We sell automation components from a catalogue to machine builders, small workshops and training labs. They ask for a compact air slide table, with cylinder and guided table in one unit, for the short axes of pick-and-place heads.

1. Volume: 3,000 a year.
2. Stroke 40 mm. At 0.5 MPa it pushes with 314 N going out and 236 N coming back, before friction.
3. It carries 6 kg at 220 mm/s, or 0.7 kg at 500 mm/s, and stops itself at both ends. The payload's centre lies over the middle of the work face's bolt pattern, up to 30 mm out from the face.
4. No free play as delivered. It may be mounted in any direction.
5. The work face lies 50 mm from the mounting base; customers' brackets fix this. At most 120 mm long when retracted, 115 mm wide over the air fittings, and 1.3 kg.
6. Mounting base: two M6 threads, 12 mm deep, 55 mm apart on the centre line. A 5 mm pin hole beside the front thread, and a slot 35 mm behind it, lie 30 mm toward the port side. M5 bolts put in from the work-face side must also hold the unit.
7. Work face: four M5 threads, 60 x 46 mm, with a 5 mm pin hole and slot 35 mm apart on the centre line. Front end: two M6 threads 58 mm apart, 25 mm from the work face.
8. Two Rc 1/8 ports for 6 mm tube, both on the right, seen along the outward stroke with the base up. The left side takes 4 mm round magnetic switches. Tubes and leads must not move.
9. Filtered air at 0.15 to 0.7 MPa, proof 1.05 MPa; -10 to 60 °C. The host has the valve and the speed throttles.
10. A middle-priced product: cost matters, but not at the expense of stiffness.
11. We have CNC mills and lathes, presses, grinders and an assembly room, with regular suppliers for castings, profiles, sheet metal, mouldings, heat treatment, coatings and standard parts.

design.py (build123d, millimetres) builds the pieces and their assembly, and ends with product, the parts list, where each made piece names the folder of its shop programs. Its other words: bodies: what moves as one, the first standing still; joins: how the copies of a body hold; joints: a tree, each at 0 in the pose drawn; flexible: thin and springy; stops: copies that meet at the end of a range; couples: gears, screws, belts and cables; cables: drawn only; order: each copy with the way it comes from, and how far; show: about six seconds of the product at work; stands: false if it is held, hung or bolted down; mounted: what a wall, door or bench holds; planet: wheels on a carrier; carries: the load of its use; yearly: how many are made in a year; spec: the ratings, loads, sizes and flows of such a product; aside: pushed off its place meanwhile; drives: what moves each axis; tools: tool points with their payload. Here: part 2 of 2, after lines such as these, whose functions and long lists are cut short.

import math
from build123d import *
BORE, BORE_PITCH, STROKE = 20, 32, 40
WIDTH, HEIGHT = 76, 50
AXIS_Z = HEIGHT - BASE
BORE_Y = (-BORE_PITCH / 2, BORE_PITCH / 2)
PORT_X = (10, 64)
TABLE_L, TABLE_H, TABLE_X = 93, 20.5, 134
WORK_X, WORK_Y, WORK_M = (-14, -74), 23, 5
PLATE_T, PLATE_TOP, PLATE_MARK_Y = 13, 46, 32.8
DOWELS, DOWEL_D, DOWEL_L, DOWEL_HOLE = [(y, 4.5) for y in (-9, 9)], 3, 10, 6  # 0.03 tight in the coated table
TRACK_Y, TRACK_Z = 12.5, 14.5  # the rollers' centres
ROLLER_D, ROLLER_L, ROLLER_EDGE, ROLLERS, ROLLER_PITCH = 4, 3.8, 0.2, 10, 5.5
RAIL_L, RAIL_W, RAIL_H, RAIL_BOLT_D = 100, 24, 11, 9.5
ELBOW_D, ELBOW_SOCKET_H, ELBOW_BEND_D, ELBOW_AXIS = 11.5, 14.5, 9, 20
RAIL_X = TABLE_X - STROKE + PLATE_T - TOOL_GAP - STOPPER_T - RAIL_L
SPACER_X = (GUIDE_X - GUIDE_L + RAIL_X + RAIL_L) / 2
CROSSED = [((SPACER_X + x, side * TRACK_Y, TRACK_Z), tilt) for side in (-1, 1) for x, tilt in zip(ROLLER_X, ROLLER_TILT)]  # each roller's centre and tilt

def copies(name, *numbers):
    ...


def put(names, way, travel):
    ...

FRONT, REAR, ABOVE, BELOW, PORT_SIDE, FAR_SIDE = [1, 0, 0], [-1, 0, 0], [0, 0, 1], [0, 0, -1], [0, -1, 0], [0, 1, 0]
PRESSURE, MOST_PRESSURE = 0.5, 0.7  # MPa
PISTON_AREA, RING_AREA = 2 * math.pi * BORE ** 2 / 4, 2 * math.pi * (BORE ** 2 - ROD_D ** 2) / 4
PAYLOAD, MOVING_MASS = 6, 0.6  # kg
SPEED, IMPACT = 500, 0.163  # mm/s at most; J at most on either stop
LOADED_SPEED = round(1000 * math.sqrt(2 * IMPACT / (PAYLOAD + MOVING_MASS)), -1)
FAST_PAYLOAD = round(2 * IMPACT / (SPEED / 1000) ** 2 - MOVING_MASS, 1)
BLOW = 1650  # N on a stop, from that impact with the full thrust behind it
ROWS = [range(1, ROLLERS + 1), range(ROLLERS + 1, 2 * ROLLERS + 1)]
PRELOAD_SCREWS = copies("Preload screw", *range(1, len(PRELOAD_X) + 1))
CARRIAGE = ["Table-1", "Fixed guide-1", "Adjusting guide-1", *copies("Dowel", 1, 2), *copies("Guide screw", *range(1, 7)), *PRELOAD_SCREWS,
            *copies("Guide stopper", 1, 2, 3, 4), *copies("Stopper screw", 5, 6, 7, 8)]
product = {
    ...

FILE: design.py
    "joints": [
        {"name": "stroke", "type": "slide", "on": "cylinder", "moves": "table", "at": [RAIL_X + RAIL_L, 0, TRACK_Z], "axis": FRONT, "range": [-STROKE, 0]},
        {"name": "near rollers", "type": "slide", "on": "cylinder", "moves": "near row", "at": [SPACER_X, -TRACK_Y, TRACK_Z], "axis": FRONT, "range": [-STROKE / 2, 0]},
        {"name": "far rollers", "type": "slide", "on": "cylinder", "moves": "far row", "at": [SPACER_X, TRACK_Y, TRACK_Z], "axis": FRONT, "range": [-STROKE / 2, 0]},
        *[{"name": f"roller {n}", "type": "hinge", "on": "near row" if centre[1] < 0 else "far row", "moves": f"roller {n}", "at": centre,
           "axis": [0, -math.sin(math.radians(tilt)), math.cos(math.radians(tilt))]} for n, (centre, tilt) in enumerate(CROSSED, 1)],
    ],
    # The rollers roll on rail and guide without slip, so each row runs at half the table's speed.
    "couples": [
        {"follows": "near rollers", "drive": "stroke", "ratio": 0.5, "between": ["Roller-1", "Fixed guide-1"], "friction": True, "planet": True},
        {"follows": "far rollers", "drive": "stroke", "ratio": 0.5, "between": [f"Roller-{ROLLERS + 1}", "Adjusting guide-1"], "friction": True, "planet": True},
        *[{"follows": f"roller {n}", "drive": "stroke", "ratio": -math.copysign(math.degrees(1 / ROLLER_D), centre[1]), "between": [f"Roller-{n}", "Rail-1"], "friction": True, "planet": True}
          for n, (centre, tilt) in enumerate(CROSSED, 1)],
    ],
    "stops": [{"joint": "stroke", "at": 0, "between": ["Rod bumper-1", "Rod cover-1"]}, {"joint": "stroke", "at": -STROKE, "between": ["End bumper-1", "Body-1"]}],
    "drives": [{"joint": "stroke", "by": ["Body-1", "Piston-1"], "rated": round(PRESSURE * PISTON_AREA), "peak": round(MOST_PRESSURE * PISTON_AREA), "speed": SPEED, "brake": False}],
    # Top speed and full payload don't go together. The stops are rated 0.163 J: 500 mm/s with up to 0.7 kg, 220 mm/s with 6 kg.
    "tools": [{"on": "Table-1", "at": [TABLE_X + sum(WORK_X) / 2, 0, 0], "payload_kg": PAYLOAD}],
    # Supply: air at 0.15 to 0.7 MPa (proof 1.05), 44 cm3 a cycle, from the host's 5/2 valve through two 6 mm tubes, which end at the elbows.
    # Each tube has the host's meter-out speed controller in it, set for the load so that the table arrives with 0.163 J at most.
    # The rear elbow feeds both head chambers, the front elbow both rod chambers. The host's stop button vents them.
    # For vertical use, the host's pilot-operated check valve keeps in the air that holds the load up.
    # Sensing: the magnet gives 13 mT to the user's switches in the two grooves of the far side. No wire runs inside.
    # The end plate closes on the body with up to 330 N, or 395 N with the stroke pointing straight up, so the host guards it.
    "cables": [],
    "order": [
        {"group": "near row", "steps": [{"put": ["Roller spacer-1"]}, put(copies("Roller", *ROWS[0]), FAR_SIDE, 10)]},
        {"group": "far row", "steps": [{"put": ["Roller spacer-2"]}, put(copies("Roller", *ROWS[1]), FAR_SIDE, 10)]},
        *[step for n in (1, 2) for step in (
            {"group": f"piston {n}", "steps": [{"put": [f"Piston-{n}"]}, put([f"Piston seal-{n}"], REAR, 10), put(["Piston spacer-1" if n == 1 else "Magnet-1"], FRONT, 10)]},
            {"group": f"rod {n}", "steps": [{"put": [f"Rod-{n}"]}, put([f"Rod bumper-{n}"], REAR, 20), put([f"Piston plate-{n}"], REAR, 20), put([f"@piston {n}"], REAR, 20)]},
            {"group": f"cover {n}", "steps": [{"put": [f"Rod cover-{n}"]}, put([f"O-ring-{n}"], REAR, 10), put([f"Rod seal-{n}"], FRONT, 10)]},
            {"group": f"cap {n}", "steps": [{"put": [f"Head cap-{n}"]}, put([f"O-ring-{n + 2}"], FRONT, 10)]})],
        {"group": "cylinder", "steps": [
            {"put": ["Body-1"]},
            *[step for n in (1, 2) for step in (put([f"@rod {n}"], FRONT, 50), put([f"@cover {n}"], FRONT, 80), put([f"@cap {n}"], REAR, 20))],
            put(copies("Seal support", 1, 2), FRONT, 65),
            put(copies("Circlip", 1, 2), FRONT, 60),
            put(copies("Circlip", 3, 4), REAR, 10),
            put(copies("Floating bushing", 1, 2), FRONT, 15),
            put(["Dowel-3"], BELOW, 10)]},
        {"put": ["Table-1"]},
        put(["Fixed guide-1", "Adjusting guide-1"], ABOVE, 20),
        # The adjusting guide lies back against its wall, and its screws stay snug until the preload is set.
        put(copies("Guide screw", *range(1, 7)), ABOVE, 25),
        # One gripper holds the rail by its free rear end while the other pushes the rows in.
        put(["Rail-1"], ABOVE, 20),
        put(["@near row"], REAR, 110),
        put(["@far row"], REAR, 110),
        put(PRELOAD_SCREWS, FAR_SIDE, 15),
        put(["Rail stopper-1", *copies("Guide stopper", 1, 2)], REAR, 50),
        put(copies("Stopper screw", 1, 2, 5, 6), REAR, 55),
        put(["Rail stopper-2", *copies("Guide stopper", 3, 4)], FRONT, 40),
        put(copies("Stopper screw", 3, 4, 7, 8), FRONT, 45),
        put(copies("Dowel", 1, 2), FRONT, 10),
        # The dowel finds the rail first, then the seat does.
        put(["@cylinder"], ABOVE, 35),
        put(copies("Rail screw", 1, 2), ABOVE, 40),
        # With the table rolled back, the plate's forks rise onto the bushings; then the table is rolled up onto its dowel holes.
        {**put(["End plate-1"], BELOW, 50), "aside": {name: [-DOWEL_HOLE, 0, 0] for name in CARRIAGE}},
        put(copies("Plate screw", 1, 2, 3, 4), FRONT, 25),
        put(["End bumper-1"], REAR, 15),
        *[put([f"Elbow {part}-{n}" for part in ("stud", "body", "ring", "collar")], PORT_SIDE, 15) for n in (1, 2)],
    ],
    "show": [{"move": {"stroke": end}, "seconds": seconds} for seconds in (1.8, 0.6, 0.6) for end in (-STROKE, 0)],
    "stands": False,
    "mounted": ["Body-1"],
    "carries": [{"on": ["Table-1"], "newtons": round(9.81 * PAYLOAD)}],
    "spec": {
        "grams": 1126,
        "impact_joules": IMPACT,
        "duty": [{"payload_kg": FAST_PAYLOAD, "mm_s": SPEED}, {"payload_kg": PAYLOAD, "mm_s": LOADED_SPEED}],
        "size": [TABLE_X + PLATE_T, None, None],
        "mates": [["Body-1", "M6"], ["Body-1", "G1/8"], ["Table-1", "M5"], ["End plate-1", "M6"]],  # G1/8 stands for the Rc 1/8 ports
        "work": [{"drive": "stroke", "by": "fluid", "out": "stroke", "travel": STROKE, "newtons": round(PRESSURE * RING_AREA), "rated": round(PRESSURE * PISTON_AREA)}],
        "loads": [{"in": "Body-1", "bar": 10 * MOST_PRESSURE}, {"joint": "stroke", "newtons": round(MOST_PRESSURE * PISTON_AREA)}, {"joint": "stroke", "newtons": BLOW}],
        "flows": [{"of": "air", "bar": 10 * MOST_PRESSURE, "in": [x, -WIDTH / 2 - ELBOW_SOCKET_H, AXIS_Z], "out": [x, BORE_Y[1] - BORE / 2 + 0.7, AXIS_Z], "bore": 2} for x in PORT_X],
    },
}
